**Kick-off memo: five-axis waterjet cutting head**

Our customers cut plate on gantry waterjets and finish weld bevels and tapered edges by grinding. They need an abrasive cutting head that turns and tilts the jet. We plan 200 a year.

**Cutting**
- The jet tilts at least 50 degrees from upright, in any direction.
- It follows a contour through 900 degrees of heading before unwinding.
- Heading changes at 300 degrees/s. Upright to 50 degrees takes at most 0.5 s.
- The gantry is heavy. With it standing still, the jet must hit the same point of the plate within 0.2 mm at every tilt and heading.
- The head holds its angles when power fails.
- Spray is caught when piercing and for cuts leaning up to 20 degrees.

**Machine**
- Water: up to 414 MPa, 3 l/min, through 1/4 inch coned-and-threaded tube (9/16-18 UNF gland).
- Garnet: 80 mesh, 0.35 kg/min, through a 6.35 mm bore hose.
- Customers stock carbide mixing tubes of 7.14 x 76.2 mm; the head must take them.
- The vertical slide has four M8 screws on 120 x 24 mm and two 6 mm dowels, 120 mm apart on the pattern's middle line. The slide ends 20 mm below that line, and swinging parts pass under it.
- Servo drives are in the cabinet, 230 V. Cables arrive in M20 conduits.

**Limits**
- Mass: 20 kg.
- Swinging parts: within 270 mm of the head's vertical centre line.
- Drives: IP65, in wet garnet mist.
- Orifice, mixing tube and water seals are changed at the machine without opening a drive housing.

**Shop**
We have turning, three- and five-axis milling, grinding, spark erosion, sheet work and welding. Regular suppliers cast, forge, mould, heat-treat, plate and sell standard drive parts.

**Design reasoning**

## What the jet and the water ask

- **Jet reaction.** At 414 MPa the water leaves at √(2 x 414e6 / 1000) = 910 m/s. At 0.05 kg/s that pushes back with 45 N, which is small.
- **Water thrust.** Pressure on a 4.5 mm rotating stem gives 414 x 15.9 mm² = 6.6 kN. This sizes the rotary joints.
- **Drag.** I estimate 2 to 4 N m per rotary water seal at full pressure, still to be tested. It should not be left to the bent tubes.

## Tilting about a point on the plate

| Layout | At the brief's limits | Verdict |
|---|---|---|
| Fork with a tilt axis above the nozzle | The mixing tube alone puts the pivot about 80 mm up. At 50 degrees the cutting point moves 2 x 80 x sin 25 = 68 mm, which the gantry must chase | out |
| Curved rail centred on the cutting point | The point stays still, but a long open rail runs in garnet and no round seal closes it | out |
| Second axis (A) leaning from the vertical one (C), both through the cutting point | The point stays still, and both joints are round and sealable | chosen |

The tilt follows sin(tilt/2) = sin(lean) x sin(A/2). With a 30 degree lean, 50 degrees of tilt needs A = 115 degrees. With 45 degrees it needs 73. A 60 degree lean would bring the wrist hub's lower edge from 54 to 27 mm above the plate. I take 45 degrees and let A turn 90 each way, which gives 60 degrees of tilt. C corrects the heading as A turns.

## Getting water across two turning joints

A coil of tube has no seal to wear. Ten turns of 120 mm diameter, wound 1.25 turns either way, change curvature by an eighth: 3.175 / 60 x 0.125 = 0.66 % strain. Cold-drawn 316 yields at about 0.35 %. The coil loses to swivels.

Each swivel sits outside the drive housings on its axis, so its seal can be changed without opening them. A needle thrust bearing of 9.2 kN dynamic rating takes the 6.6 kN: (9.2/6.6)^(10/3) = 3 million turns. A post holds the inlet swivel still. A torque stay does so at the wrist, and lets the swivel slide as the tubes warm up.

Water on the axis needs hollow drives. The C reducer has a 21 mm bore. A 19.05 mm sleeve turns in it and carries the 6.35 mm tube and the A motor's leads. The gap beside the tube is 4.8 mm and one lead bundle is 4 mm thick, so the leads have no room to wind up. A 14-way slip ring above the reducer feeds them.

## Two belted hollow drives

| | C | A |
|---|---|---|
| Strain wave reducer | 50:1, 25 N m | 80:1, 7.8 N m |
| Belt teeth, motor to reducer | 36 to 48 | 36 to 40 |
| Motor | 400 W, brake | 100 W, brake |
| Motor speed at 360 degrees/s | 60 x 50 x 48/36 = 4000 rpm | 60 x 80 x 40/36 = 5330 rpm |

Both motors are rated at 3000 rpm and limited to 6000, so full speed is for short moves. Each motor stands beside its axis on a plate that slides 1.5 mm each way to tension the belt.

## Keeping garnet out

The C spindle turns in a greased labyrinth with about 0.3 mm of radial gap, then a lip seal on a hard-chromed land. At the wrist a skirt runs in a greased groove, and the lip runs on a hardened sleeve. Gaskets close the covers and O-rings seal the tubes where they pass a wall. An elbow under each axis turns the water out to a bent tube. Its inner gland is tightened through a window in the arm or a bay in the bracket, and a leak drains the same way.

## The cutting head

The passage above the orifice is straight for 57 mm, or 24 of its 2.4 mm bores, to calm the water. The orifice seals on a 90 degree cone. Water under all of it lifts with 414 x 21.2 mm² = 8.8 kN. The M22 union nut at 50 N m clamps with about 50 / (0.2 x 0.022) = 11.4 kN. A taper collet holds the mixing tube. The tip stands 4 mm off the plate; at 60 degrees its edge clears by 4 cos 60 - 1.5 sin 60 = 0.7 mm.

## Pieces, materials, processes

| Pieces | Material | Process and what it asks |
|---|---|---|
| Case, covers, cap, post, clamp | aluminium 6061-T6 | milled from solid; at 200 a year no casting pattern is needed. Pocket corners take a cutter's radius |
| Arm, nozzle bracket | same | five-axis milled, as their seats lie at 45 degrees |
| Nose, A flange, end cap, seal cover | same | turned |
| Pulleys, motor plates | same, anodised | turned and milled; milled |
| C spindle, wire sleeve, guide bushes | stainless 304 | turned; seal land ground and chromed |
| Wear sleeve at the wrist | stainless 440C | turned, hardened, ground |
| Swivels, elbows, couplings, nozzle and abrasive bodies | 17-4PH | turned; elbows and side ports milled; spindles ground |
| Water tubes, glands, collars | 316, cold drawn | coned, threaded, bent; turned |
| Mixing chamber | tungsten carbide | eroded and ground |
| Swivel seals; backup rings and bushes | UHMW-PE; bronze | turned |
| Cable brackets | aluminium 5052-H32 | laser cut and bent |
| Gaskets; splash guard | nitrile; polyurethane | cut; moulded |

Aluminium is needed for mass. The case has about 0.79 litres of metal, 2.1 kg. In steel it would add 4 kg and take the head past 20 kg.

Bought: motors, reducers, belts, motor pulleys, slip ring, bearings, lip seals, O-rings, mounted orifice, mixing tube, the guard's brush (made to size), conduits and fasteners.

## Building it and bringing the axes to one point

1. Screw the C reducer, spindle and sealed nose under the case. Add pulley, motor, belt and slip ring from above.
2. Dowel and screw the arm to the spindle. Fit the A reducer, seal cover, flange, pulley, motor and belt, then the end cap.
3. Connect the leads and close the covers. Push the C tube up through the head with its elbow, then fit the inlet swivel with its coupling.
4. Fit the nozzle bracket, with the nozzle body in its clamp, on a shim, nominally 0.5 mm and lapped to suit. Each 0.1 mm of shim moves the upright jet sideways by 0.07 mm.
5. Add the A tube with its elbow, then the torque stay and the wrist swivel with its coupling.
6. Build up the cutting head under the nozzle body. Slide it in its clamp, up to 1 mm either way, until the tip stands 4 mm from the point where the axes cross.
7. Fit the bent tubes without strain and pressure-test. Draw the brush down over the guard until its lip rests on the brim, and push on the guard.

## Check against the brief

| Target | Verdict |
|---|---|
| Tilt 50 degrees | met: 60, either way |
| Heading 900 degrees | met by the axis: C turns 1080 end to end. The garnet hose must follow 1.25 turns either way, and its slack is still to be worked out for the machine |
| Heading 300 degrees/s | met in short moves: 360 |
| 50 degrees in 0.5 s | to be tested: 73 degrees of A take 0.2 s at speed, leaving 0.3 s for ramps |
| Cutting point within 0.2 mm | to be tested on each head after setting; before that, the errors of seats, bearings and bending have to be summed. At 50 degrees, plate lying 0.1 mm too high or low shifts the point by 0.1 x tan 50 = 0.12 mm, so the machine must follow the plate's height. The head has no sensor for it |
| Holds without power | met: a spring brake in each motor, as long as its belt is whole. A's load of at most 5 N m is 5 / (80 x 40/36) = 0.06 N m at its motor, and brakes of this size hold about the motor's rated 0.32 |
| Spray caught to 20 degrees | to be tested: the guard's rim hangs 16 mm above the plate, and spray flatter than atan(16/32.5) = 26 degrees would pass under it alone. A brush of soft bristles round the rim closes the gap. At 20 degrees its high side needs 16 + 34 x tan 20 = 28.4 mm to reach the plate, and the bristles are 30 mm long. Folded inward, they stay 6 mm from the jet. The brush is changed when 1.6 mm has worn off; its catch is to be tested |
| 414 MPa | to be tested, pressure and fatigue |
| Water 3 l/min | to be measured: the 0.33 mm orifice passes about 0.65 x 0.0855 mm² x 910 m/s = 3.0 l/min. If it is more, a smaller orifice goes in |
| Garnet 0.35 kg/min | not shown: the 6.35 mm hose fits the nipple's 6.6 mm spigot, but the feed through its 4 mm bore has to be tried, and the bore widened if it chokes |
| 7.14 mm mixing tube; machine joints | met: collet bored 7.14, room for 76.2 of length; four M8 on 120 x 24, 6 mm dowel holes 120 apart, 9/16-18 UNF inlet, M20 conduit fittings |
| 20 kg | met by estimate: 17 kg dry |
| 270 mm swing | met: 240, at the wrist swivel |
| Passes under the slide | met: the A cover's top clears it by 6 mm |
| IP65 | to be tested |
| Service without opening drives | met: the orifice is reached at the union nut, the mixing tube at the collet nut, and both swivels from outside |
| 200 a year | processes suit it; not costed |

**Weak spots and what they still need**
- The swivel spindle's stem is the most stressed piece. A thicker one would shorten the life of its thrust bearing. Its fatigue life is unknown, so spindle and bearing are service parts. A crack can let out water at 414 MPa, so I release no head until spindles have been pressure-cycled to failure, turning to and fro in their swivels because the seal's drag twists the stem too. In use they are changed at a count safely below the shortest life.
- The tubes' bores would see √3 x 414 x 9.14/8.14 = 805 MPa against a 690 yield. They rely on autofrettage at 750 MPa.
- Garnet has no rotary feed. The machine must give the hose slack and unwind C between cuts.
- The guard comes off for cuts leaning more than 20 degrees, as at 25 its brush's band would pass only 0.1 mm above the plate. The tip's 0.7 mm clearance at 60 needs flat plate. With the guard off, even piercing throws garnet at whoever stands near. Protection from this is missed: before release the machine needs a screen round the table that shuts off the water and stops the axes when opened, which slows loading. Its size, height and door switches have to be worked out for the customers' tables, and the model does not have it.
- I expect about 500 hours from a swivel seal, to be tested.

design.py (build123d, millimetres) builds the pieces and their assembly, and ends with product, the parts list, where each made piece names the folder of its shop programs. Its other words: bodies: what moves as one, the first standing still; joins: how the copies of a body hold; joints: a tree, each at 0 in the pose drawn; flexible: thin and springy; couples: gears, screws, belts and cables; order: each copy with the way it comes from, and how far; show: about six seconds of the product at work; stands: false if it is held, hung or bolted down; mounted: what a wall, door or bench holds; hosted: borne by the machine named in part_of; part_of: the larger machine; yearly: how many are made in a year; spec: the ratings, loads, sizes and flows of such a product; drives: what moves each axis; tools: tool points with their payload; unit: two parts of one bought reducer or screw; harnesses: wires and cables with their ends, holds and runs, cut to length; tolerances: datums, sizes and fits that matter, by piece. Part 1 of 5:

FILE: design.py
from math import acos, asin, cos, hypot, pi, radians, sin, tan

from build123d import *


# Five-axis abrasive waterjet head. Sizes stand in the head's own frame: the origin is the cutting
# point, Z runs up the C axis, X toward the C motor, Y to the front. Names in _Z are heights on the
# C axis. In the wrist, names in _S are distances along the A axis and names in _N lie square to it.

WRIST_ANGLE = 45
C_POSE, A_POSE = -2, -20
C_TRAVEL, A_TRAVEL = 540, 90  # each way
AXIS_HEIGHT = 109

# ---- Fasteners and fits. Set screws, the swivel nuts and all screws in the drives and the wrist go in with medium thread locker.
PITCH = {3: 0.5, 4: 0.7, 5: 0.8, 6: 1, 8: 1.25}
TAP_DRILL = {3: 2.5, 4: 3.3, 5: 4.2, 6: 5, 8: 6.8}
TAP_DEPTH, RUN_OUT = {3: 10, 4: 11.5, 5: 13, 6: 15, 8: 18}, 3  # blind threads, and the pitches that the drill goes deeper
DRILL_POINT = tan(radians(31)) / 2  # length of a 118 degree point, in diameters
CLEAR = {3: 3.4, 4: 4.5, 5: 5.5, 6: 6.6}
COUNTERBORE = {3: 6, 4: 8, 5: 9.5}
CAP_HEAD = {3: (5.5, 2.5), 4: (7, 3), 5: (8.5, 4), 6: (10, 5)}  # ISO 4762: head and key
SUNK_HEAD, BUTTON_HEAD = 6.72, (5.7, 1.65)  # ISO 10642 M3 and ISO 7380 M3
WASHER = {4: (4.3, 9, 0.8), 5: (5.3, 10, 1)}  # ISO 7089
PLAY, PRESS, LEAD_IN = 0.03, 0.04, 0.5  # a spigot under its H7 seat, a pressed one over it, and the chamfer at the mouth
DOWEL_FIT, REAM_RUN_OUT = 0.02, 1  # dowel holes are reamed this much under or over
GASKET, GASKET_SHEET, ROUND = 0.5, 0.6, 1  # the screws squeeze a gasket's sheet by a sixth
LUG_T = 0.8  # an earth wire's ring terminal
TUBE_WAY, TUBE_O_RING, TUBE_GROOVE = 6.6, (6, 1.5), (8.8, 2)  # where a water tube passes a wall: hole, O-ring and its groove
# A pin through a fixed and a turning piece finds each axis's zero, should its absolute encoder lose count of the turns
ZERO_PIN, ZERO_DEPTH, A_ZERO = 3, 6, (46, 19)

# ---- C case, cover and motor cap
CASE_L, CASE_W, CASE_H, CASE_R, CASE_X, CASE_Z = 188, 130, 46, 22, 26.5, 311
CASE_TOP_Z = CASE_Z + CASE_H
BELT_POCKET_W, BELT_POCKET_DEPTH = 54, 29
MOUNT_PITCH, MOUNT_DOWEL = (120, 24), (6, 12)  # four M8 and two 6 H7 in the back, for the Z slide
CASE_EARTH = (12, -43)
COVER_L, COVER_W, COVER_R, COVER_TOP_Z = 173, 113, 30, 463
COVER_Z = CASE_TOP_Z + GASKET
COVER_H = COVER_TOP_Z - COVER_Z
FLANGE_H, FLANGE_BLEND = 32, 2.3
COVER_WALL, COVER_DECK, COVER_ROOF, SLIP_ROOM_D = 5, 18, 8.5, 72  # the deck is recessed over the slip ring
MOTOR_ROOM = (62, 100, 18)  # for the motor, its plugs and the cables behind it
COVER_SCREWS = [(CASE_X + i * 81, j * 55) for i in (-1, 1) for j in (-1, 1)]
COVER_DOWELS, COVER_PIN = [(CASE_X + i * 50, i * 58) for i in (-1, 1)], (5, 16)  # hold the guide bearing on the C axis
GUIDE_BORE, GUIDE_D, GUIDE_W = 9, 24, 7  # ball bearing 609, sealed on both sides
C_BEARING = dict(bore=GUIDE_BORE, od=GUIDE_D, width=GUIDE_W, land=13.8, ball=4, balls=7, recess=(20.5, 0.4))  # its seals lie below the rings' faces
SHAFT_FIT, HOUSING_FIT = 0.005, 0.008  # ball bearing seats k5 and M7
GUIDE_COLLAR_D, GUIDE_COLLAR_H, GUIDE_MOUTH = 11.5, 2.5, 7.2
GUIDE_O_RING, GUIDE_GROOVE, GUIDE_SEAL = (6, 1), (7.9, 1.3), 8.3
GUIDE_SEAT_D, GUIDE_SHOULDER_D = GUIDE_D - HOUSING_FIT, 21
GUIDE_BOSS_D, GUIDE_BOSS_H, GUIDE_BLEND = 31, 1.5, 0.4
GUIDE_Z = COVER_TOP_Z + GUIDE_BOSS_H - GUIDE_W
C_MOTOR_X = 70.25  # centres of the 267 belt
CAP_L, CAP_W, CAP_H, CAP_R, CAP_ROOF = 84, 109, 48, 27, 6
CAP_Z = COVER_TOP_Z + GASKET
CAP_TOP_Z = CAP_Z + CAP_H
CAP_SCREWS = [(i * 36, j * 36) for i in (-1, 1) for j in (-1, 1)]
CAP_PORTS = [(-15, -38), (15, -38)]

# ---- Swivel post
POST_W, POST_FRONT, POST_BACK, POST_H = 53, -18, -27, 112
CLAMP_H, CLAMP_FRONT, CLAMP_GAP, CLAMP_SCREW_X = 15, 20, 0.5, 21
CLAMP_Z = COVER_TOP_Z + POST_H - CLAMP_H
POST_PITCH, POST_PIN = 8.5, (4, 10)  # screws and dowels stand in one row along the foot
POST_O_RING, POST_RECESS = (4, 1), (6.5, 0.75)  # seals each screw's hole in the cover
POST_SCREWS, POST_DOWELS = [[(k * POST_PITCH, (POST_FRONT + POST_BACK) / 2) for k in row] for row in ((-2.5, -0.5, 0.5, 2.5), (-1.5, 1.5))]
POST_RELIEF_D, POST_RELIEF_H = 35.5, 2  # lets the swivel lift off the C tube

# ---- C nose and spindle
NOSE_FLANGE_D, NOSE_FLANGE_H, NOSE_D, NOSE_Z = 126, 15, 104, 247
NOSE_H = CASE_Z - NOSE_Z
NOSE_SCREWS = (57.5, 4, 74)  # radius, number, first angle
NOSE_THREAD = 11.5  # stays blind under the belt pocket
INDEX_OUT, INDEX_W, INDEX_H, INDEX_Z, INDEX_SCREW_Y = 67, 30, 11, 261.5, 8
INDEX_SINK, INDEX_THREAD = 6, 8
C_SEAL, C_SEAL_Z, NOSE_BORE = (75, 90, 10), 279, 84
MAZE_GAP, MAZE_TOP_Z, MAZE_GROOVE, MAZE_GROOVES_Z = 0.3, 268, (78, 2), (256, 251)  # a labyrinth, packed with grease, keeps garnet from the lip
NOSE_O_RING, NOSE_GROOVE = (100, 2), (2.7, 1.5)  # bore and cord; width and depth
SPINDLE_Z, SPINDLE_PILOT, SPINDLE_GRIP = 243, 74, 20
MAZE_D, LAND_Z = SPINDLE_PILOT + 2 * MAZE_GAP, 274  # the seal's land begins above the labyrinth
FUNNEL_D, FUNNEL_NECK, SEAL_RAMP, SHAFT_ROOM = 28, 3, 2, 2
ARM_SCREWS, ARM_GRIP, ARM_DOWEL, ARM_PIN = (32.5, 5, -30, 60), 40, (-32.5, 0), (5, 16)  # no screw stands in the spanner window
ARM_O_RING, ARM_GROOVE = (55, 1), (1.4, 0.75)  # seals the arm to the spindle, inside its screws
SLEEVE_D, SLEEVE_BORE, SLEEVE_SEAT_D, SLEEVE_Z, SLEEVE_L = 19.05, 16, 18.5, 267, 183
SLEEVE_WINDOW, SLEEVE_WINDOW_Z = (26, 8), 371
SLIP_D, SLIP_H, SLIP_Z, SLIP_COLLAR, SLIP_TAB, STAY_X = 66, 52, 397, 8, 1, -44
STAY_AF, STAY_STUD, STAY_NECK = 7.938, 9, (3.8, 2)
SLIP_OUTLET = (10, -39)  # where the stator's two cables leave it

# ---- Arm and wrist
HUB_D, HUB_TOP_Z, HUB_BLEND, EDGE = 90, 246, 8, 0.8
ARM_Z, ARM_T, ARM_W, LEG_S = 193, 48, 80, 162
LEG_TOP_S = LEG_S + ARM_T
LEDGE_S, WRIST_FLOOR_S, WRIST_POCKET_N, WRIST_POCKET_W, WRIST_POCKET_R = 207, 185, 118, 44, 8
WIRE_WAY_D, WIRE_WAY_X, WIRE_WAY_Z, WIRE_ROOM_D, WIRE_ROOM_Z = 16, 14, 222, 40, 217.5
GLAND_ROOM_D, HUB_RECESS = 20, (TUBE_GROOVE[0], 2.2)  # a web with an O-ring on the C tube shuts the gland off from the wires
# A 5/8 inch spanner reaches the gland on each elbow from the back, with nothing taken off, and a leak runs out the same way
WINDOW_W, WINDOW_H, WINDOW_R, WINDOW_PAST, BAY_W = 47, 10, 4.8, 16, 41
ARM_EARTH, ARM_EARTH_TURN = (103.5, -27.5), 70
A_FLANGE_N, A_FLANGE_H = (17, 130.5), 14.5
A_COVER_N, A_COVER_L, A_COVER_H, A_COVER_R = 74, 98, 102.5, 24
A_COVER_WALL, A_COVER_DEPTH, A_COVER_LEDGE = 3, 95, (16, 5)  # the ledge under its roof keeps the torque stay's threads blind
A_COVER_S = LEG_TOP_S + GASKET
A_COVER_SCREWS = [(A_COVER_N + i * 50, j * 35) for i in (-1, 1) for j in (-1, 1)]
END_CAP_SEAT_D, END_CAP_SEAM = 73, 0.3
A_BEARING = dict(bore=10, od=19, width=5, land=12.9, ball=2.4, balls=11, recess=(16.8, 0.3))  # ball bearing 6800, stainless and sealed
END_CAP_BOSS, END_CAP_LIP, A_GUIDE_S = 24, (17, 1), 206.5
FLINGER_T, FLINGER_GAP, FLINGER_COLLAR_D = 0.8, 0.3, 12.5
A_BUSH_L = A_BEARING["width"] + FLINGER_GAP + FLINGER_T
END_CAP_SCREWS = [(0, 31.5), (-31.5, 0), (0, -31.5)]
SEAL_COVER_D, SEAL_COVER_S, SEAL_COVER_GAP = 78, 145, 0.3
SEAL_COVER_SINK, SEAL_COVER_RELIEF = 5, 3.5  # for its own screws' heads and for the reducer's
SEAL_COVER_O_RING, SEAL_COVER_GROOVE, SEAL_COVER_SEAL = (53.5, 1.5), (56.3, 2), 8.5
A_SEAL, WEAR_BORE, WEAR_L, FLANGE_GAP = (45, 52, 4), 42, 4.3, 0.5  # the lip runs on a hardened sleeve
SKIRT_D, SKIRT_T, SKIRT_H, SKIRT_ROOM = 54.3, 1.5, 3, 2.7  # the seal cover's skirt runs in a greased groove of the flange, as a labyrinth
OUTPUT_D, OUTPUT_S = 60, 127
SHIM_T, SHIM_SHEET = 0.5, 0.61  # between the nozzle bracket and the A flange, drawn in the middle of its range
A_FACE_S = OUTPUT_S + SHIM_T
SEAT_PLACE, CLAMP_POSITION = 0.05, 0.02  # each seat along the A axis, either way, and the zone of the bracket's clamp bore
BRACKET_SCREWS, BRACKET_DOWELS, BRACKET_THREAD = (24.5, 6, 170, 40), (24.5, 2, 190, 160), 10  # round the spanner bay
FLANGE_GRIP, FLANGE_SEAL, GLAND_RELIEF, BRACKET_GRIP, BRACKET_PIN = 16, 5, 2, 12, (4, 12)

# ---- Nozzle bracket
BRACKET_W, BRACKET_END, BRACKET_Z, BRACKET_TOP_Z, BRACKET_S, BRACKET_FLARE_N = 43, -16, 126, 146, 106, 58
BRACKET_SEAT_S, BRACKET_SEAT_D = 109, 54
PINCH_Y, PINCH_Z, PINCH_SEAT, PINCH_WELL, PINCH_SLIT = -15, 136, -9, 9, 2

# ---- Hollow strain wave reducers
C_REDUCTION, A_REDUCTION, PILOT_H = 50, 80, 2.5
C_GEAR = dict(od=95, flange=8, bolts=(42, 12, 0), body=74, depth=25.5, out_z=19, length=51.5, bore=21, shaft=26,
              out_d=62, pilot=36, out_bolts=(23, 8, 22.5), out_m=4, in_d=34, in_bolts=(13.75, 6, 0), in_z=31.5)
A_GEAR = dict(od=74, flange=7, bolts=(32, 8, 22.5), body=54, depth=26, out_z=19, length=52.5, bore=14, shaft=18,
              out_d=45, pilot=26, out_bolts=(17, 8, 22.5), out_m=3, in_d=27, in_bolts=(10.25, 6, 0), in_z=32.5)
A_GEAR_S, A_GEAR_ROOM_D, A_GEAR_RECESS = 168, 74.5, (58, 1.15)  # an O-ring in the recess seals the flange to the arm
A_GEAR_SCREWS, SEAL_COVER_SCREWS = [(A_GEAR["bolts"][0], 4, A_GEAR["bolts"][2] + turn) for turn in (0, 45)]
C_OUT_Z, A_OUT_S = CASE_Z - C_GEAR["out_z"], A_GEAR_S - A_GEAR["out_z"]
SEAL_COVER_H = A_GEAR_S - A_GEAR["flange"] - SEAL_COVER_S
C_IN_Z, A_IN_S = CASE_Z + C_GEAR["in_z"], A_GEAR_S + A_GEAR["in_z"]

# ---- Servo motors with brakes, flanges servo 60 and servo 40, on sliding plates
PLUG_X, PLUG_Y, PLUG_Z = 12.5, -44, 465  # the four plugs stand behind the C motor, above the cover, and are reached by lifting the cap
C_MOTOR = dict(square=60, bolts=(35, 4, 45), m=5, spigot=50, spigot_h=3, flange=7.5, shaft=14, shaft_l=30, key=5,
               length=136, encoder=56, plugs=[(-PLUG_X, 100), (PLUG_X, 100)], plug=(15, 9, 12))
A_MOTOR = dict(square=40, bolts=(23, 4, 45), m=4, spigot=30, spigot_h=2.5, flange=5, shaft=8, shaft_l=25, key=3,
               length=92, encoder=36, plugs=[(-7.5, 56), (7.5, 76)], plug=(14, 10, 8))
C_PLATE = dict(size=(64, 92, 7.94), r=8, m=5, slots=[(i * 20, j * 39) for i in (-1, 1) for j in (-1, 1)])
A_PLATE = dict(size=(44, 66, 4.76), r=6, m=4, slots=[(i * 13, j * 27.5) for i in (-1, 1) for j in (-1, 1)])
C_MOTOR_Z, A_MOTOR_N, TAKE_UP, PLATE_PLAY = 359, 75, 1.5, 0.4
C_PLATE_Z, A_MOTOR_S = C_MOTOR_Z - C_PLATE["size"][2], LEDGE_S + A_PLATE["size"][2]

# ---- Brackets for cable ties: one counted from the middle of the C motor's face, one from the A axis
HOLDER_T, HOLDER_BEND, HOLDER_W, HOLDER_FOOT, HOLDER_SCREW = 1.52, 1.6, 24, 16, (6, 11)
FINGER_W, FINGER_L, FINGER_HEAD = 5, 6, 3
C_HOLDER = dict(back=-49, height=89, fingers=(-PLUG_X, PLUG_X))
A_HOLDER = dict(back=99, height=49, fingers=(-6.5, 6.5))

# ---- Belts and pulleys, HTD 3M
BELT_PITCH, BELT_W, BELT_BACK, BELT_LAND = 3, 9, 0.8, 0.38
BELT_TOOTH = [(0.35, 1.15), (0.65, 0.94), (0.88, 0.55), (1.1, 0)]
C_TEETH, A_TEETH = (48, 36, 89), (40, 36, 88)  # driven pulley, motor pulley, belt
GROOVE_DEPTH, PULLEY_FACE, PULLEY_RIM, PULLEY_LIP, PULLEY_WEB, PULLEY_SKIRT = 1.28, 9.5, 0.8, 1.7, 2.5, 5.3
PINION_FACE, PINION_HUB = 10, 7.5
PULLEY_H, BELT_MIDDLE = PULLEY_RIM + PULLEY_FACE, PULLEY_RIM + PULLEY_FACE / 2
PINION_DROP = PINION_HUB + PULLEY_RIM + PINION_FACE / 2 - BELT_MIDDLE
C_PULLEY_Z, A_PULLEY_S = C_IN_Z - PULLEY_SKIRT, A_IN_S - PULLEY_SKIRT

# ---- Water line: 1/4 inch coned and threaded joints for 414 MPa, gland 9/16-18 UNF, tube 1/4-28 UNF left hand
TUBE_D, TUBE_BORE, TUBE_PITCH, TUBE_TIP, TUBE_THREAD, TUBE_BEND = 6.35, 2.1, 0.907, 3.2, 14.3, 13
GLAND_M, GLAND_PITCH, GLAND_AF, GLAND_IN, GLAND_NECK, GLAND_OUT = 14.29, 1.411, 15.875, 7, 4, 12
PORT_DEPTH, ENGAGE, SEAT_SLOPE = 11.2, 12.7, tan(radians(30))
PORT_THREAD, PORT_DRILL, WEEP_D, PASSAGE_D = 9, 12.9, 1.5, 2.4
SEAT_D, GLAND_BORE = TUBE_TIP + 2 * (ENGAGE - PORT_DEPTH) * SEAT_SLOPE, 6.5
CONE_L = (TUBE_D - TUBE_TIP) / 2 / SEAT_SLOPE  # the 59 degree cone has its seat's 60 degrees
COLLAR_D, COLLAR_L, COLLAR_FROM, COLLAR_ROOM = 9.5, 9, 4, 9.7
GLAND_THREAD_END, GLAND_FLOOR = 1.5, COLLAR_FROM + COLLAR_L - ENGAGE
PORT_SIDE, OVERRUN = 17.5, 1.5  # from a side port's face to the passage that it meets, well behind the cone, and that passage's way past it
COUPLING_AF, COUPLING_L, COUPLING_TURNS = 19.05, 30, (30, 25)
ELBOW_L, ELBOW_BACK, ELBOW_UP, ELBOW_DOWN, ELBOW_R, ELBOW_SCREW_X, ELBOW_ROOM = 38, 13.5, 20, 10, 5, 14, 1
ELBOW_SINK, ELBOW_THREAD, ELBOW_CHAMFER, ELBOW_SHOULDER, ELBOW_NECK_D = 7, 8.5, 2, 14, GLAND_ROOM_D - 0.1
C_ELBOW_Z, A_ELBOW_S = 180, BRACKET_SEAT_S - ELBOW_SHOULDER
WINDOW_Z, BAY_S = [origin + ELBOW_SHOULDER + ELBOW_THREAD for origin in (C_ELBOW_Z, A_ELBOW_S)]  # the elbows' screws end under the spanner
GLAND_ROOM_Z = WINDOW_Z + WINDOW_H
TUBE_RISE = 46
WATER_BAR = 4140

# ---- Swivels; heights in them are counted from the body's open end
INLET_Z, INLET_D, INLET_L, INLET_HEX_L, INLET_NUT_D, INLET_TURN = 542, 31.75, 50, 13.5, 34.9, -18
WRIST_SWIVEL_S, WRIST_SWIVEL_W, WRIST_SWIVEL_L, WRIST_PORT, WRIST_NECK, WRIST_SIDE = 279, 26.5, 47, 37, 24, 15
WRIST_CORNERS = (5.5, 1)  # at the front and at the back
WRIST_LEAN = 10  # its passage leans away from the side port's cone
TORQUE_N, TORQUE_S = A_COVER_N - A_COVER_L / 2, 306.5  # the stay between the wrist swivel and the A cover
TORQUE_H, TORQUE_TOP, TORQUE_FOOT, TORQUE_CHEEK, TORQUE_R = 11, 4, 7, 8, 2.5
TORQUE_FOOT_Y, TORQUE_CHEEK_N, TORQUE_THREAD = 7, 8.5, 7.5  # its screws
TORQUE_HOLE, TORQUE_PLAY, SHOULDER_D, SHOULDER_HEAD, SHOULDER_STUD = 6, 0.05, 5, (9, 3.5), 6  # its cheek floats on two shoulder screws
SWIVEL_AF, SWIVEL_M, SWIVEL_THREAD, NUT_FLOOR, NUT_DOWN, COUPLING_DOWN = 28.575, 26, 6.5, 6.5, 10, 24
INLET_NUT_AF, INLET_NUT_FLATS, NUT_TURNS = 32, 6, (10, 25)
FINE_PITCH, RELIEF_W, RELIEF_OVER, RELIEF_UNDER = 1, 1.5, 0.2, 0.7
THRUST, THRUST_SEAT = (10, 24, 4), 24.2  # AXK 1024 with two washers: 9.2 kN dynamic and 25 static, under the water's 6.6
NUT_WAY, NUT_O_RING, NUT_GROOVE, NUT_SEAL = 10.4, (10, 1.5), (12.4, 2), -(NUT_DOWN + NUT_FLOOR) / 2  # keeps spray out of its grease
STEM_D, STEM_BORE, STEM_L, STEM_ROOM, STEM_BLEND, STEM_LEAD = 4.5, 2, 22.2, 4.8, 1.5, 0.15
JOURNAL_D, RACE_D, DISC_D, DISC_LOW, DISC_HIGH = 7 - PLAY, THRUST[0] - PLAY, 23.5, THRUST[2] - NUT_FLOOR, -0.3
DISC_HUB_D, DISC_HUB_HIGH = 16.5, 1.5  # the hub keeps the disc flat
RETAINER_Z, RETAINER_L, RETAINER_M, RETAINER_PILOT, RETAINER_HEAD, RETAINER_FLOOR, RETAINER_WAY = 2, 15.5, 16, 18, 4.5, 2, 7.5
RETAINER_PINS, RETAINER_PIN = (7, 2, 0), (2.5, 3)  # holes for a pin spanner
JOURNAL_O_RING, JOURNAL_RECESS = (7, 1.5), (9.4, 2)  # keeps what the seal weeps out of the thrust bearing
BUSH_D, BUSH_L, BUSH_BORE = 9, 10, JOURNAL_D + PLAY + PRESS  # pressing it in closes its bore to 7
PACKING_D, PACKING_LEAD, PACKING_L, LIP_D, LIP_L, BACKUP_L = 8, (0.2, 0.55), 3, 6.3, 1.5, 1
PACKING_FLOOR, PACKING_R = 22.6, 1.5  # the radius keeps the wet corner of the seal's bore to 780 MPa
HEEL_BORE, LIP_BORE, LIP_O_RING = STEM_D + 2 * PLAY, STEM_D - PRESS, (6, 1)
BUSH_Z, BACKUP_Z = RETAINER_Z + JOURNAL_RECESS[1], RETAINER_Z + RETAINER_L
GALLERY_Z, PACKING_Z = BUSH_Z + BUSH_L, BACKUP_Z + BACKUP_L  # the gallery round the retainer's nose leads a leak to the weep hole
STEM_ROOT, SWIVEL_SHOULDER = (GALLERY_Z + 1, BACKUP_Z - 0.3), SWIVEL_THREAD + RELIEF_W

# ---- Cutting head
BLOCK_W, BLOCK_D, BLOCK_H = 30, 36, 19
BLOCK_Z = BRACKET_TOP_Z + 1  # clear of the bracket, so that the head's height can be set both ways
HEAD_PORT_Z = BLOCK_Z + BLOCK_H / 2
SHANK_D, SHANK_Z, SHANK_M, SHANK_NECK_D, SEAT_LAND_D = 22, 125, 14, 15.5, 8
BODY_D, BODY_Z, BODY_SHOULDER_Z, BODY_TOP_Z = 31.75, 78, 105, 113
BODY_AF, BODY_FLATS = SWIVEL_AF, 10  # a spanner holds the garnet inlet the way it is wanted while the union nut is tightened
UNION_M, UNION_H, UNION_ROOF, UNION_BORE, UNION_GAP, UNION_TURN = 22, 18.5, 4, 16, 0.5, 30
UNION_Z, UNION_COLLAR_Z, UNION_COLLAR_D = BODY_SHOULDER_Z + UNION_GAP, BODY_TOP_Z + UNION_GAP, 20.5
UNION_COLLAR_L = UNION_Z + UNION_H - UNION_ROOF - UNION_COLLAR_Z
SHANK_THREAD, UNION_SLOT = UNION_COLLAR_L - RELIEF_W, (3.2, 1.5)
STAND_OFF, MIXER_D, MIXER_L, MIXER_BORE = 4, 7.14, 76.2, 1.02
MIXER_O_RING, MIXER_RECESS = (7, 1), (8.7, 1.4)  # keeps garnet out of the collet
CHAMBER_D, CHAMBER_Z, CHAMBER_NOSE = 12, STAND_OFF + MIXER_L, (8.6, 3)  # its nose lets it seat one way up only
CHAMBER_SEAT_Z = CHAMBER_Z + CHAMBER_NOSE[1]
INSERT_D, CHAMBER_BORE, CHAMBER_THROAT, CHAMBER_ROOF, GARNET_BORE = CHAMBER_D - PLAY, 5, 2, 12, 4
CHAMBER_FLAT, CHAMBER_FLAT_L, CHAMBER_FLAT_Z = 5.6, 6, 91  # the set screw on it lines up the garnet port
ORIFICE_Z, ORIFICE_H, ORIFICE_RIM, ORIFICE_STEM = 96, 4, 2.5, (7, 2)
ORIFICE_RECESS = ORIFICE_STEM[0] + 0.1, ORIFICE_STEM[1] + 0.2
# The orifice seals on a lapped 90 degree cone, between these diameters. 50 N m on the union nut give 11.4 kN, which leave 640 MPa
# on the cone against the water's 414; water under the whole cone would lift with 8.8 kN
ORIFICE_TIP, ORIFICE_SEAT = 3.5, 5.2
NOZZLE_Z = ORIFICE_Z + ORIFICE_H - (ORIFICE_SEAT - ORIFICE_TIP) / 2
JEWEL_D, JEWEL_H, JEWEL_RING_D, JET_D, JET_WAY = 2, 1, 2.8, 0.33, 1
NIPPLE_Z, NIPPLE_LEAN, NIPPLE_TURN = 88, 30, 10  # its axis meets the jet at this height, leans upstream and is turned about the jet
NIPPLE_SEAT, NIPPLE_OUT, NIPPLE_AF, NIPPLE_HEX = 16, 33, 9.525, 4
HOSE_D = 6.6  # stretches a hose of 1/4 inch bore by 0.25, which then holds about 50 N
NIPPLE_M, NIPPLE_IN, NIPPLE_SPOT, NIPPLE_SINK = 8, 7, 14, 7
NUT_M, HEAD_PITCH, NUT_AF, NUT_Z, NUT_H = 18, 1.5, 25.4, 58, 17
NUT_BORE, NUT_UNDERCUT, SNOUT_NECK, MIXER_GUIDE, TAPER_L, COLLET_SLIT = 10.2, 2.5, 3, 7.2, 12, 1
COLLET_Z, COLLET_L, COLLET_D, COLLET_SLOPE, SNOUT_Z = 61, 14, 13, tan(radians(8)), 64
COLLET_NOSE_D, COLLET_NOSE_L = 10, 5.5  # passes through the nut, which draws the collet out of its taper by a circlip
CLIP_T, CLIP_BACK, CLIP_LUG, CLIP_LUG_W, CLIP_GAP, CLIP_EYE, CLIP_GROOVE, CLIP_Z = 1, 1.8, 3.3, 3, 2.4, 1.5, (9.6, 1.1), 56.7  # DIN 471 10 x 1
GUARD_D, GUARD_Z, GUARD_H, GUARD_SKIRT, GUARD_NECK_D = 65, 16, 38, 2, 14
GUARD_BRIM, GUARD_COVE = [(30, 8), (24.5, 11)], [(15, 14), (9.5, 18), (7.5, 24)]  # radius and height along its two arcs
GUARD_WALL, GUARD_BORE, GUARD_GRIP, GUARD_HOLLOW = 1.2, MIXER_D - 0.2, 19, [(12, 13.7), (24, 9.9), (29, 7.3)]
# At 20 degrees the brush's high side needs 28.4 of its bristles' length to reach the plate; the rest is for wear
BRUSH_D, BRUSH_L, BRUSH_FIT, BRUSH_BAND, BRUSH_LIP = 68, 30, 0.2, 4, [(32.4, 7.2), (30.9, 7.2)]

# ---- Conduits, coiled and tied: points on their centre lines, and the way their free ends point
CONDUIT_D, CONDUIT_ROOT, CONDUIT_BORE, CONDUIT_PITCH = 15.8, 13.4, 12, 3
FITTING_M, FITTING_AF, FITTING_D, FITTING_L, FITTING_THREAD, FITTING_SOCKET = 20, 25, 28, 37, 7, 16
FITTING_HEX, FITTING_NECK_D, FITTING_NUT_Z, FITTING_BORE = (8.5, 16.5), 23, 20, 14
FLUTES, FLUTE_D, FLUTE_Z = (FITTING_D / 2 + 1, 14, 0), 4, 22.5
LOCK_NUT_H, LOCK_NUT_FLANGE, LOCK_NUT_TURNS = 8, (28, 2), (35, 45, 20, 35)
GRIP_D, GRIP_L, GRIP_BORES = 15, 10, (11, 9.6)  # rubber inserts for the power and the signal cables
GRIP_Z = FITTING_L - FITTING_SOCKET - GRIP_L
# The cores' slack lies in a loop over the C motor, one on each side, from the branch above the plugs to the fitting
SLACK_FORK = (10, -40, 489)
SLACK_LOOP = [(9, -37, 497), (7, -29, 500), (6, 4, 500), (9, 12, 500), (15.5, 15, 500), (22, 12, 500), (25, 4, 500), (23, -16, 500), (18.5, -28, 500), (16, -35.5, 503)]
POWER_COIL = [(51, -38, 574), (34, -42, 597), (8, -50, 605), (-18, -57, 595), (-33, -62, 566), (-29, -62, 534),
              (-7, -66, 514), (29, -74, 514), (56, -79, 543), (61, -75, 579), (43, -60, 612), (15, -46, 629),
              (-14, -38, 628), (-39, -33, 611), (-55, -33, 580), (-57, -40, 541), (-39, -51, 501), (-1, -63, 482),
              (48, -77, 489), (87, -80, 520), (92, -60, 566), (76, -33, 609)]
SIGNAL_COIL = [(81, -34, 570), (61, -21, 596), (33, -22, 612), (1, -31, 615), (-27, -40, 599), (-47, -49, 570),
               (-45, -71, 524), (-15, -79, 498), (25, -83, 497), (62, -84, 521), (77, -69, 562), (59, -49, 601),
               (36, -26, 633), (7, -12, 650), (-24, -9, 648), (-51, -15, 633), (-71, -30, 602), (-76, -48, 561),
               (-62, -68, 518), (-28, -88, 487), (17, -99, 492), (57, -100, 529), (76, -84, 578), (61, -52, 633)]
POWER_END, SIGNAL_END = (-1, 3, 9), (-6, 2, 8)
TIE_AT, TIE_LEAN, TIE_W, TIE_T = (70, -50, 588), -14, 4.8, 1.3
TIE_LOCK, TIE_LOCK_X, TIE_MOUTH, TIE_STUB = (7, 5.6, 7.9), -3, (3.6, 1.5, 5.3), 1
TIE_LOOP = [(13, -41.5, 11), (21.5, 12.5, 16), (-1, 39, 11), (-35, 14, 9), (-16, -32, 7)]  # corners and their radii

UP, DOWN = (Align.CENTER, Align.CENTER, Align.MIN), (Align.CENTER, Align.CENTER, Align.MAX)
FLIP, FRONT, BACK, LEFT, RIGHT = Rot(180, 0, 0), Rot(-90, 0, 0), Rot(90, 0, 0), Rot(0, -90, 0), Rot(0, 90, 0)  # turn +Z to -Z, +Y, -Y, -X, +X
WRIST = Rot(0, WRIST_ANGLE, 0) * Rot(0, 0, 180)  # its X is N and its Z is S


# ======== Features that many pieces share

def up(z):
    return Pos(0, 0, z)


def circle_of(pattern, z=0):
    """The places on a bolt circle (radius, number, first angle, and the step if they don't go all round)."""
    radius, count, first, *step = pattern
    step = step[0] if step else 360 / count
    return [Rot(0, 0, first + k * step) * Pos(radius, 0, z) for k in range(count)]


def at(points, z=0):
    return [Pos(x, y, z) for x, y in points]


def under(places):
    """The same places, entered from below."""
    return [place * FLIP for place in places]


def wrist_xz(s, n=0):
    a = radians(WRIST_ANGLE)
    return s * sin(a) - n * cos(a), s * cos(a) + n * sin(a)


def knee(s, z):
    """Where a face square to the A axis meets a level face."""
    a = radians(WRIST_ANGLE)
    return (s - z * cos(a)) / sin(a), z


def profile(*points):
    """A section in the XZ plane; for a turned piece, (radius, height) points."""
    with BuildSketch(Plane.XZ) as section:
        with BuildLine():
            Polyline(*points, close=True)
        make_face()
    return section.sketch


def blended(section, corner, radius):
    """The same with one of its corners rounded."""
    face = section.face()
    return face.fillet_2d(radius, face.vertices().sort_by_distance((corner[0], 0, corner[1]))[:1])


def hexagon(af, z0, z1):
    """A hexagon with its corners chamfered at both ends."""
    r, c = af / 2, 0.06 * af
    with BuildPart() as bar:
        with BuildSketch(Plane.XY.offset(z0)):
            RegularPolygon(r, 6, major_radius=False)
        extrude(amount=z1 - z0)
        revolve(profile((0, z0), (0.97 * r, z0), (1.18 * r, z0 + c), (1.18 * r, z1 - c), (0.97 * r, z1), (0, z1)), Axis.Z, mode=Mode.INTERSECT)
    return bar.part


def bore(places, d, depth):
    """Holes that go down from each place."""
    with Locations(*places):
        Cylinder(d / 2, depth, align=DOWN, mode=Mode.SUBTRACT)


def round_cut(places, *points):
    """Takes a turned form, given as (radius, height) points, out at each place."""
    with BuildPart(mode=Mode.PRIVATE) as form:
        revolve(profile(*points), Axis.Z)
    add([place * form.part for place in places], mode=Mode.SUBTRACT)


def seat(places, d, depth):
    """A bore with a lead-in."""
    r = d / 2
    round_cut(places, (0, 0), (r + LEAD_IN, 0), (r, -LEAD_IN), (r, -depth), (0, -depth))


def blind(places, d, depth, drill, run_out):
    """A tapped or reamed hole over the deeper one of its drill."""
    end = depth + run_out
    round_cut(places, (0, 0), (d / 2, 0), (d / 2, -depth), (drill / 2, -depth), (drill / 2, -end), (0, -end - DRILL_POINT * drill))


def tapped(places, m, depth=None):
    blind(places, m, depth or TAP_DEPTH[m], TAP_DRILL[m], RUN_OUT * PITCH[m])


def reamed(places, d, depth):
    blind(places, d, depth, ream_drill(d), REAM_RUN_OUT)


def tight(pin):
    """Diameter and depth of the hole that a dowel is pressed into."""
    return pin[0] - DOWEL_FIT, pin[1] / 2


def sliding(pin):
    """The same for the hole that slides over its other half."""
    return pin[0] + DOWEL_FIT, pin[1] / 2 + REAM_RUN_OUT


def ream_drill(d):
    return round(d - 0.2, 1)


def water_port(place, passage):
    """A 1/4 inch high-pressure port, 9/16-18 UNF with a 60 degree seat, and its passage."""
    r, m, core = TUBE_BORE / 2, GLAND_M / 2, PORT_DRILL / 2
    round_cut([place], (0, 0), (m, 0), (m, -PORT_THREAD), (core, -PORT_THREAD), (core, -PORT_DEPTH), (SEAT_D / 2, -PORT_DEPTH),
              (r, -PORT_DEPTH - (SEAT_D / 2 - r) / SEAT_SLOPE), (r, -passage), (0, -passage - DRILL_POINT * TUBE_BORE))


def weep(port, side, out):
    """Mouth and depth of the hole that vents a port behind its thread, should the cone leak."""
    return port * up(1 - PORT_DEPTH) * side * up(out), out - PORT_DRILL / 2 + 1


def vent(z, side, outside, inside):
    """The same through a round wall."""
    return up(z) * side * up(outside / 2), (outside - inside) / 2 + 1


def weep_holes(holes):
    for mouth, depth in holes:
        bore([mouth], WEEP_D, depth)


def undercut(z, m, width):
    """The relief at the floor of an inside thread; z is its upper side."""
    bore([up(z)], m + 2 * RELIEF_OVER, width)


def groove_points(r, groove, z):
    """Points of a section, going down a bore of radius r: the groove of an O-ring that lies at z."""
    d, width = groove
    return (r, z + width / 2), (d / 2, z + width / 2), (d / 2, z - width / 2), (r, z - width / 2)


def face_groove(z, o_ring, groove):
    """The groove of an O-ring in a face that looks up."""
    inner, outer = [(sum(o_ring) + k * groove[0]) / 2 for k in (-1, 1)]
    round_cut([up(z)], (inner, 0), (outer, 0), (outer, -groove[1]), (inner, -groove[1]))


def hex_outline(af):
    with BuildSketch() as outline:
        RegularPolygon(af / 2, 6, major_radius=False)
    return outline.sketch


def key_socket(z, af, depth):
    with BuildSketch(Plane.XY.offset(z), mode=Mode.PRIVATE) as key:
        RegularPolygon(af / 2, 6, major_radius=False)
    extrude(key.sketch, -depth, mode=Mode.SUBTRACT)


def ring(inside, outside, height):
    with BuildPart() as piece:
        Cylinder(outside / 2, height, align=UP)
        Hole(inside / 2)
    return piece.part


def case_outline():
    with BuildSketch() as outline:
        with Locations((CASE_X, 0)):
            RectangleRounded(CASE_L, CASE_W, CASE_R)
    return outline.sketch


def cover_outline(inset=0):
    with BuildSketch() as outline:
        with Locations((CASE_X, 0)):
            RectangleRounded(COVER_L - 2 * inset, COVER_W - 2 * inset, COVER_R - inset)
    return outline.sketch


def cap_outline():
    with BuildSketch() as outline:
        RectangleRounded(CAP_L, CAP_W, CAP_R)
    return outline.sketch


def motor_room(x=0):
    with BuildSketch() as room:
        with Locations((x, 0)):
            RectangleRounded(*MOTOR_ROOM)
    return room.sketch


def belt_pocket():
    with BuildSketch() as pocket:
        with Locations((C_MOTOR_X / 2, 0)):
            SlotCenterToCenter(C_MOTOR_X, BELT_POCKET_W)
    return pocket.sketch


def plate_bed(plate, x):
    """The motor plate slides in it to tension the belt."""
    length, width, _ = plate["size"]
    with BuildSketch() as bed:
        with Locations((x, 0)):
            RectangleRounded(length + 2 * TAKE_UP, width + PLATE_PLAY, plate["r"])
    return bed.sketch


def a_flange_outline():
    with BuildSketch() as outline:
        with Locations((sum(A_FLANGE_N) / 2, 0)):
            Rectangle(A_FLANGE_N[1] - A_FLANGE_N[0], ARM_W)
    return outline.sketch


def a_cover_outline(inset=0):
    with BuildSketch() as outline:
        with Locations((A_COVER_N, 0)):
            RectangleRounded(A_COVER_L - 2 * inset, ARM_W - 2 * inset, A_COVER_R - inset)
    return outline.sketch


def a_motor_room():
    """The top of the A cover's inside, beside its ledge."""
    with BuildSketch() as room:
        add(a_cover_outline(A_COVER_WALL))
        add(Pos(A_COVER_LEDGE[0], 0) * a_cover_outline(A_COVER_WALL), mode=Mode.INTERSECT)
    return room.sketch


def pitch_radius(teeth):
    return teeth * BELT_PITCH / (2 * pi)


def tooth_groove():
    """HTD 3M; its origin lies on the pulley's rim."""
    with BuildSketch() as groove:
        Polygon((0.3, 1), (-GROOVE_DEPTH, 0.92), (-GROOVE_DEPTH, -0.92), (0.3, -1), align=None)
        fillet(groove.vertices().sort_by(Axis.X)[:2], 0.88)
    return groove.sketch


def pulley_teeth(teeth):
    radius, groove = pitch_radius(teeth) - BELT_LAND, tooth_groove()
    with BuildSketch() as wheel:
        Circle(radius)
        with PolarLocations(radius, teeth):
            add(groove, mode=Mode.SUBTRACT)
    return wheel.sketch


# ======== C unit: housings

def mount_holes(*rows):
    """Places in the case's back: rows -1 and 1 take the screws, row 0 the dowels."""
    back = Pos(CASE_X, -CASE_W / 2, CASE_H / 2) * BACK
    return [back * Pos(i * MOUNT_PITCH[0] / 2, j * MOUNT_PITCH[1] / 2) for i in (-1, 1) for j in rows]


def plate_screws(plate, x, z):
    return [Pos(x, 0) * place for place in at(plate["slots"], z)]


def make_c_case():
    ledge = C_PLATE_Z - CASE_Z
    with BuildPart() as case:
        extrude(case_outline(), CASE_H)
        chamfer(case.edges().group_by(Axis.Z)[0], ROUND)
        # Reducer seat H7, belt pocket and the motor plate's bed
        seat([FLIP], C_GEAR["body"], CASE_H)
        extrude(up(CASE_H) * belt_pocket(), -BELT_POCKET_DEPTH, mode=Mode.SUBTRACT)
        extrude(up(ledge) * plate_bed(C_PLATE, C_MOTOR_X), CASE_H, mode=Mode.SUBTRACT)
        tapped(plate_screws(C_PLATE, C_MOTOR_X, ledge) + [Pos(STAY_X, 0, CASE_H)], 5)
        tapped(at(COVER_SCREWS, CASE_H), 6)
        tapped(at([CASE_EARTH], CASE_H), 4)
        reamed(at(COVER_DOWELS, CASE_H), *tight(COVER_PIN))
        tapped(under(circle_of(C_GEAR["bolts"])), 3)
        tapped(under(circle_of(NOSE_SCREWS)), 6, NOSE_THREAD)
        tapped(mount_holes(-1, 1), 8)
        reamed(mount_holes(0), *MOUNT_DOWEL)
    return case.part


def make_c_cover():
    top = COVER_H + GUIDE_BOSS_H
    with BuildPart() as cover:
        extrude(case_outline(), FLANGE_H)
        fillet(cover.edges().group_by(Axis.Z)[-1], ROUND)
        extrude(cover_outline(), COVER_H)
        fillet(cover.faces().filter_by(Plane.XY).sort_by(Axis.Z)[1].inner_wires()[0].edges(), FLANGE_BLEND)
        fillet(cover.edges().group_by(Axis.Z)[-1], ROUND)
        with Locations(up(COVER_H)):
            Cylinder(GUIDE_BOSS_D / 2, GUIDE_BOSS_H, align=UP)
        fillet(cover.edges().group_by(Axis.Z)[-1], ROUND)
        fillet(cover.faces().filter_by(Plane.XY).sort_by(Axis.Z)[-2].inner_wires()[0].edges(), GUIDE_BLEND)
        extrude(cover_outline(COVER_WALL), COVER_H - COVER_DECK, mode=Mode.SUBTRACT)
        bore([FLIP], SLIP_ROOM_D, COVER_H - COVER_ROOF)
        extrude(motor_room(C_MOTOR_X), top, mode=Mode.SUBTRACT)
        seat([up(top)], GUIDE_SEAT_D, GUIDE_W)
        bore([up(top)], GUIDE_SHOULDER_D, top)
        bore(at(COVER_SCREWS, FLANGE_H), CLEAR[6], FLANGE_H)
        tapped([Pos(C_MOTOR_X, 0) * place for place in at(CAP_SCREWS, COVER_H)], 5)
        bore(at(POST_SCREWS, COVER_H), CLEAR[4], COVER_ROOF)
        bore(at(POST_SCREWS, COVER_H), *POST_RECESS)
        reamed(under(at(COVER_DOWELS)), *sliding(COVER_PIN))
        reamed(at(POST_DOWELS, COVER_H), *tight(POST_PIN))
    return cover.part


def make_cover_gasket():
    with BuildPart() as gasket:
        extrude(case_outline(), GASKET_SHEET)
        extrude(cover_outline(COVER_WALL), GASKET_SHEET, mode=Mode.SUBTRACT)
        bore(under(at(COVER_SCREWS)), CLEAR[6], GASKET_SHEET)
        bore(under(at(COVER_DOWELS)), CLEAR[COVER_PIN[0]], GASKET_SHEET)
    return gasket.part


def make_motor_cap():
    with BuildPart() as cap:
        extrude(cap_outline(), CAP_H)
        fillet(cap.edges().group_by(Axis.Z)[-1], ROUND)
        extrude(motor_room(), CAP_H - CAP_ROOF, mode=Mode.SUBTRACT)
        bore(at(CAP_SCREWS, CAP_H), CLEAR[5], CAP_H)
        bore(at(CAP_PORTS, CAP_H), FITTING_M, CAP_ROOF)  # M20x1.5
    return cap.part


def make_cap_gasket():
    with BuildPart() as gasket:
        extrude(cap_outline(), GASKET_SHEET)
        extrude(motor_room(), GASKET_SHEET, mode=Mode.SUBTRACT)
        bore(under(at(CAP_SCREWS)), CLEAR[5], GASKET_SHEET)
    return gasket.part


def clamp_screws(y, z):
    """On the face y of a clamp half that stands on z."""
    return [Pos(i * CLAMP_SCREW_X, y, z + CLAMP_H / 2) * FRONT for i in (-1, 1)]


def make_swivel_post():
    from_back = (Align.CENTER, Align.MIN, Align.MAX)
    with BuildPart() as post:
        with Locations((0, POST_BACK, POST_H)):
            Box(POST_W, POST_FRONT - POST_BACK, POST_H, align=from_back)
            Box(POST_W, -POST_BACK, CLAMP_H, align=from_back)
        bore([up(POST_H)], INLET_D, CLAMP_H)
        bore([up(POST_H - CLAMP_H) * FLIP], POST_RELIEF_D, POST_RELIEF_H)
        tapped(clamp_screws(0, POST_H - CLAMP_H), 6)
        tapped(under(at(POST_SCREWS)), 4)
        reamed(under(at(POST_DOWELS)), *sliding(POST_PIN))
    return post.part


def make_swivel_clamp():
    with BuildPart() as clamp:
        with Locations((0, CLAMP_GAP)):
            Box(POST_W, CLAMP_FRONT - CLAMP_GAP, CLAMP_H, align=(Align.CENTER, Align.MIN, Align.MIN))
        bore([up(CLAMP_H)], INLET_D, CLAMP_H)
        bore(clamp_screws(CLAMP_FRONT, 0), CLEAR[6], CLAMP_FRONT)
    return clamp.part


def index_screws(out, z=0):
    return [Pos(-out, j * INDEX_SCREW_Y, z) * LEFT for j in (-1, 1)]


def c_zero(out, z=0):
    """Where the C axis's zero pin goes in."""
    return Pos(-out, 0, z) * LEFT

def make_c_nose():
    seal, floor, maze, maze_top = C_SEAL[1] / 2, C_SEAL_Z - NOSE_Z, MAZE_D / 2, MAZE_TOP_Z - NOSE_Z
    neck, rim, room, mouth = NOSE_H - NOSE_FLANGE_H, NOSE_FLANGE_D / 2, C_GEAR["od"] / 2, floor + C_SEAL[2] + LEAD_IN
    grooves = [corner for z in MAZE_GROOVES_Z for corner in groove_points(maze, MAZE_GROOVE, z - NOSE_Z)]
    with BuildPart() as nose:
        # The mouth centres on the reducer's flange, H7; the seal goes in from above, and the labyrinth lies under it
        revolve(profile((maze, 0), (NOSE_D / 2 - ROUND, 0), (NOSE_D / 2, ROUND), (NOSE_D / 2, neck),
                        (rim - LEAD_IN, neck), (rim, neck + LEAD_IN), (rim, NOSE_H - LEAD_IN), (rim - LEAD_IN, NOSE_H),
                        (room + LEAD_IN, NOSE_H), (room, NOSE_H - LEAD_IN), (room, neck + 2), (seal + LEAD_IN, neck + 2),
                        (seal + LEAD_IN, mouth + SEAL_RAMP), (seal, mouth), (seal, floor), (NOSE_BORE / 2, floor), (NOSE_BORE / 2, maze_top),
                        (maze, maze_top), *grooves), Axis.Z)
        face_groove(NOSE_H, NOSE_O_RING, NOSE_GROOVE)  # seals it to the case
        bore(circle_of(NOSE_SCREWS, NOSE_H), CLEAR[6], NOSE_FLANGE_H)
        tapped(index_screws(NOSE_D / 2, INDEX_Z - NOSE_Z), 4, INDEX_THREAD)
        bore([c_zero(NOSE_D / 2, INDEX_Z - NOSE_Z)], ZERO_PIN, NOSE_D / 2)  # H7
    return nose.part


def make_index_block():
    """The zero pin goes in through it, and so does the labyrinth's grease. A set screw plugs the hole."""
    with BuildPart() as block:
        Box(INDEX_OUT, INDEX_W, INDEX_H, align=(Align.MAX, Align.CENTER, Align.CENTER))
        Cylinder(NOSE_D / 2, INDEX_H, mode=Mode.SUBTRACT)
        bore(index_screws(INDEX_OUT), CLEAR[4], INDEX_OUT)
        bore(index_screws(INDEX_OUT), COUNTERBORE[4], INDEX_SINK)
        bore([c_zero(INDEX_OUT)], 4, INDEX_OUT)  # M4
    return block.part


# ======== C unit: drive

def pilot_spigot(gear, z):
    """Points of a section, from outside in: the spigot that centres in a reducer's output, and room for the input shaft's end."""
    r, room, top = (gear["pilot"] - PLAY) / 2, gear["shaft"] / 2 + 1, z + PILOT_H
    return (r, z), (r, top - LEAD_IN), (r - LEAD_IN, top), (room, top), (room, z - SHAFT_ROOM)


def make_c_spindle():
    """The lip seal's land is ground and hard chromed."""
    r, h, pilot, ramp = C_SEAL[0] / 2, C_OUT_Z - SPINDLE_Z, (SPINDLE_PILOT - PLAY) / 2, LAND_Z - SEAL_RAMP - SPINDLE_Z
    sleeve, floor, funnel, throat = SLEEVE_SEAT_D / 2, SLEEVE_Z - SPINDLE_Z, FUNNEL_D / 2, SLEEVE_BORE / 2
    mouth, neck = h - SHAFT_ROOM, floor - FUNNEL_NECK
    with BuildPart() as spindle:
        revolve(profile((funnel, 0), (pilot - LEAD_IN, 0), (pilot, LEAD_IN), (pilot, ramp), (r, ramp + SEAL_RAMP), (r, h - LEAD_IN), (r - LEAD_IN, h),
                        *pilot_spigot(C_GEAR, h), (sleeve + LEAD_IN, mouth), (sleeve, mouth - 2 * LEAD_IN), (sleeve, floor),
                        (throat, floor), (throat, neck), (funnel, neck - funnel + throat)), Axis.Z)
        bore(circle_of(C_GEAR["out_bolts"], h), CLEAR[4], h)
        bore(under(circle_of(C_GEAR["out_bolts"])), COUNTERBORE[4], h - SPINDLE_GRIP)
        tapped(under(circle_of(ARM_SCREWS)), 5)
        reamed([Pos(*ARM_DOWEL) * FLIP], *tight(ARM_PIN))
        reamed([c_zero(SPINDLE_PILOT / 2, INDEX_Z - SPINDLE_Z)], ZERO_PIN, ZERO_DEPTH)
    return spindle.part


def sleeve_window():
    with BuildSketch(Plane.XZ) as window:
        with Locations((0, SLEEVE_WINDOW_Z - SLEEVE_Z)):
            SlotOverall(*SLEEVE_WINDOW, rotation=90)
    return window.sketch


def make_wire_sleeve():
    """Turns with the arm, carries the slip ring's rotor and keeps the wires off the reducer's fast bore."""
    r, inside, end, step = SLEEVE_D / 2, SLEEVE_BORE / 2, (SLEEVE_SEAT_D + PRESS) / 2, C_OUT_Z - SLEEVE_Z
    with BuildPart() as sleeve:
        revolve(profile((inside, 0), (end - 0.3, 0), (end, 1), (end, step - 1), (r, step), (r, SLEEVE_L - LEAD_IN),
                        (r - LEAD_IN, SLEEVE_L), (inside, SLEEVE_L)), Axis.Z)
        extrude(sleeve_window(), SLEEVE_D, both=True, mode=Mode.SUBTRACT)
    return sleeve.part


def make_stay_pin():
    """Keeps the slip ring's stator from turning."""
    shoulder, neck, relief = SLIP_Z - CASE_TOP_Z, STAY_NECK[0] / 2, STAY_NECK[1]
    with BuildPart() as pin:
        add(hexagon(STAY_AF, 0, shoulder))
        revolve(profile((0, -STAY_STUD), (neck, -STAY_STUD), (2.5, 2.5 - neck - STAY_STUD), (2.5, -relief), (neck, -relief), (neck, 0), (0, 0)), Axis.Z)  # M5
        tapped([up(shoulder)], 4)
    return pin.part


def make_guide_bush():
    """Turns with the C tube. The O-ring in its collar keeps what the joints above may weep out of the drive."""
    inside, r, collar = GLAND_BORE / 2, (GUIDE_BORE + SHAFT_FIT) / 2, GUIDE_COLLAR_D / 2
    top, mouth = GUIDE_W + GUIDE_COLLAR_H, GUIDE_MOUTH / 2
    with BuildPart() as bush:
        revolve(profile((inside + LEAD_IN / 2, 0), (r - LEAD_IN / 2, 0), (r, LEAD_IN), (r, GUIDE_W), (collar, GUIDE_W), (collar, top), (mouth, top),
                        *groove_points(mouth, GUIDE_GROOVE, GUIDE_SEAL)[:-1], (inside, GUIDE_SEAL - GUIDE_GROOVE[1] / 2), (inside, LEAD_IN / 2)), Axis.Z)
    return bush.part


def plate_outline(plate):
    with BuildSketch() as outline:
        RectangleRounded(*plate["size"][:2], plate["r"])
    return outline.sketch


def take_up_slot(plate):
    with BuildSketch() as slot:
        SlotCenterToCenter(2 * TAKE_UP, CLEAR[plate["m"]])
    return slot.sketch


def motor_plate(plate, motor):
    t = plate["size"][2]
    with BuildPart() as piece:
        extrude(plate_outline(plate), t)
        for place in at(plate["slots"]):
            extrude(place * take_up_slot(plate), t, mode=Mode.SUBTRACT)
        seat([up(t)], motor["spigot"], t)  # H7
        bore(circle_of(motor["bolts"], t), motor["m"], t)
    return piece.part


def make_c_motor_plate():  # servo 60 flange
    t = C_PLATE["size"][2]
    with BuildPart() as plate:
        add(motor_plate(C_PLATE, C_MOTOR))
        bore(holder_screws(C_HOLDER, t), 3, t)
    return plate.part


def make_a_motor_plate():  # servo 40 flange
    return motor_plate(A_PLATE, A_MOTOR)


def holder_screws(holder, z=0):
    return at([(i * HOLDER_SCREW[0], holder["back"] + HOLDER_SCREW[1]) for i in (-1, 1)], z)


def holder_upright(holder):
    """A tie bracket above its bend: a stem, a cross bar and a finger for each cable tie."""
    foot, root, (left, right) = HOLDER_T + HOLDER_BEND, holder["height"] - FINGER_L - FINGER_HEAD, holder["fingers"]
    rising = (Align.CENTER, Align.MIN)
    with BuildSketch() as upright:
        with Locations((0, foot)):
            Rectangle(HOLDER_W, root - foot, align=rising)
        with Locations((left - FINGER_W / 2, root)):
            Rectangle(right - left + FINGER_W, FINGER_L, align=(Align.MIN, Align.MAX))
        with Locations((left, root), (right, root)):
            Rectangle(FINGER_W, FINGER_L, align=rising)
            with Locations((0, FINGER_L)):
                Rectangle(2 * FINGER_W, FINGER_HEAD, align=rising)
        fillet(upright.vertices().sort_by(Axis.Y)[2:], ROUND)
    return upright.sketch


def tie_bracket(holder):
    outer, back = HOLDER_T + HOLDER_BEND, holder["back"]
    with BuildPart() as bracket:
        with BuildSketch(Plane.YZ):
            with Locations((back + outer, outer)):
                Circle(outer)
                Circle(HOLDER_BEND, mode=Mode.SUBTRACT)
                Rectangle(outer, outer, align=Align.MAX, mode=Mode.INTERSECT)
            with Locations((back + outer, 0)):
                Rectangle(HOLDER_FOOT - outer, HOLDER_T, align=Align.MIN)
        extrude(amount=HOLDER_W / 2, both=True)
        extrude(Plane.XZ.offset(-back) * holder_upright(holder), -HOLDER_T)
        bore(holder_screws(holder, HOLDER_T), CLEAR[3], HOLDER_T)
    return bracket.part


def make_cable_bracket():
    """The slip ring's two cables are tied to it under their plugs, clear of the cover."""
    return tie_bracket(C_HOLDER)


def make_lead_bracket():
    """Takes the pull of the swinging leads off the A motor's plugs, and keeps them from its pulley."""
    return tie_bracket(A_HOLDER)
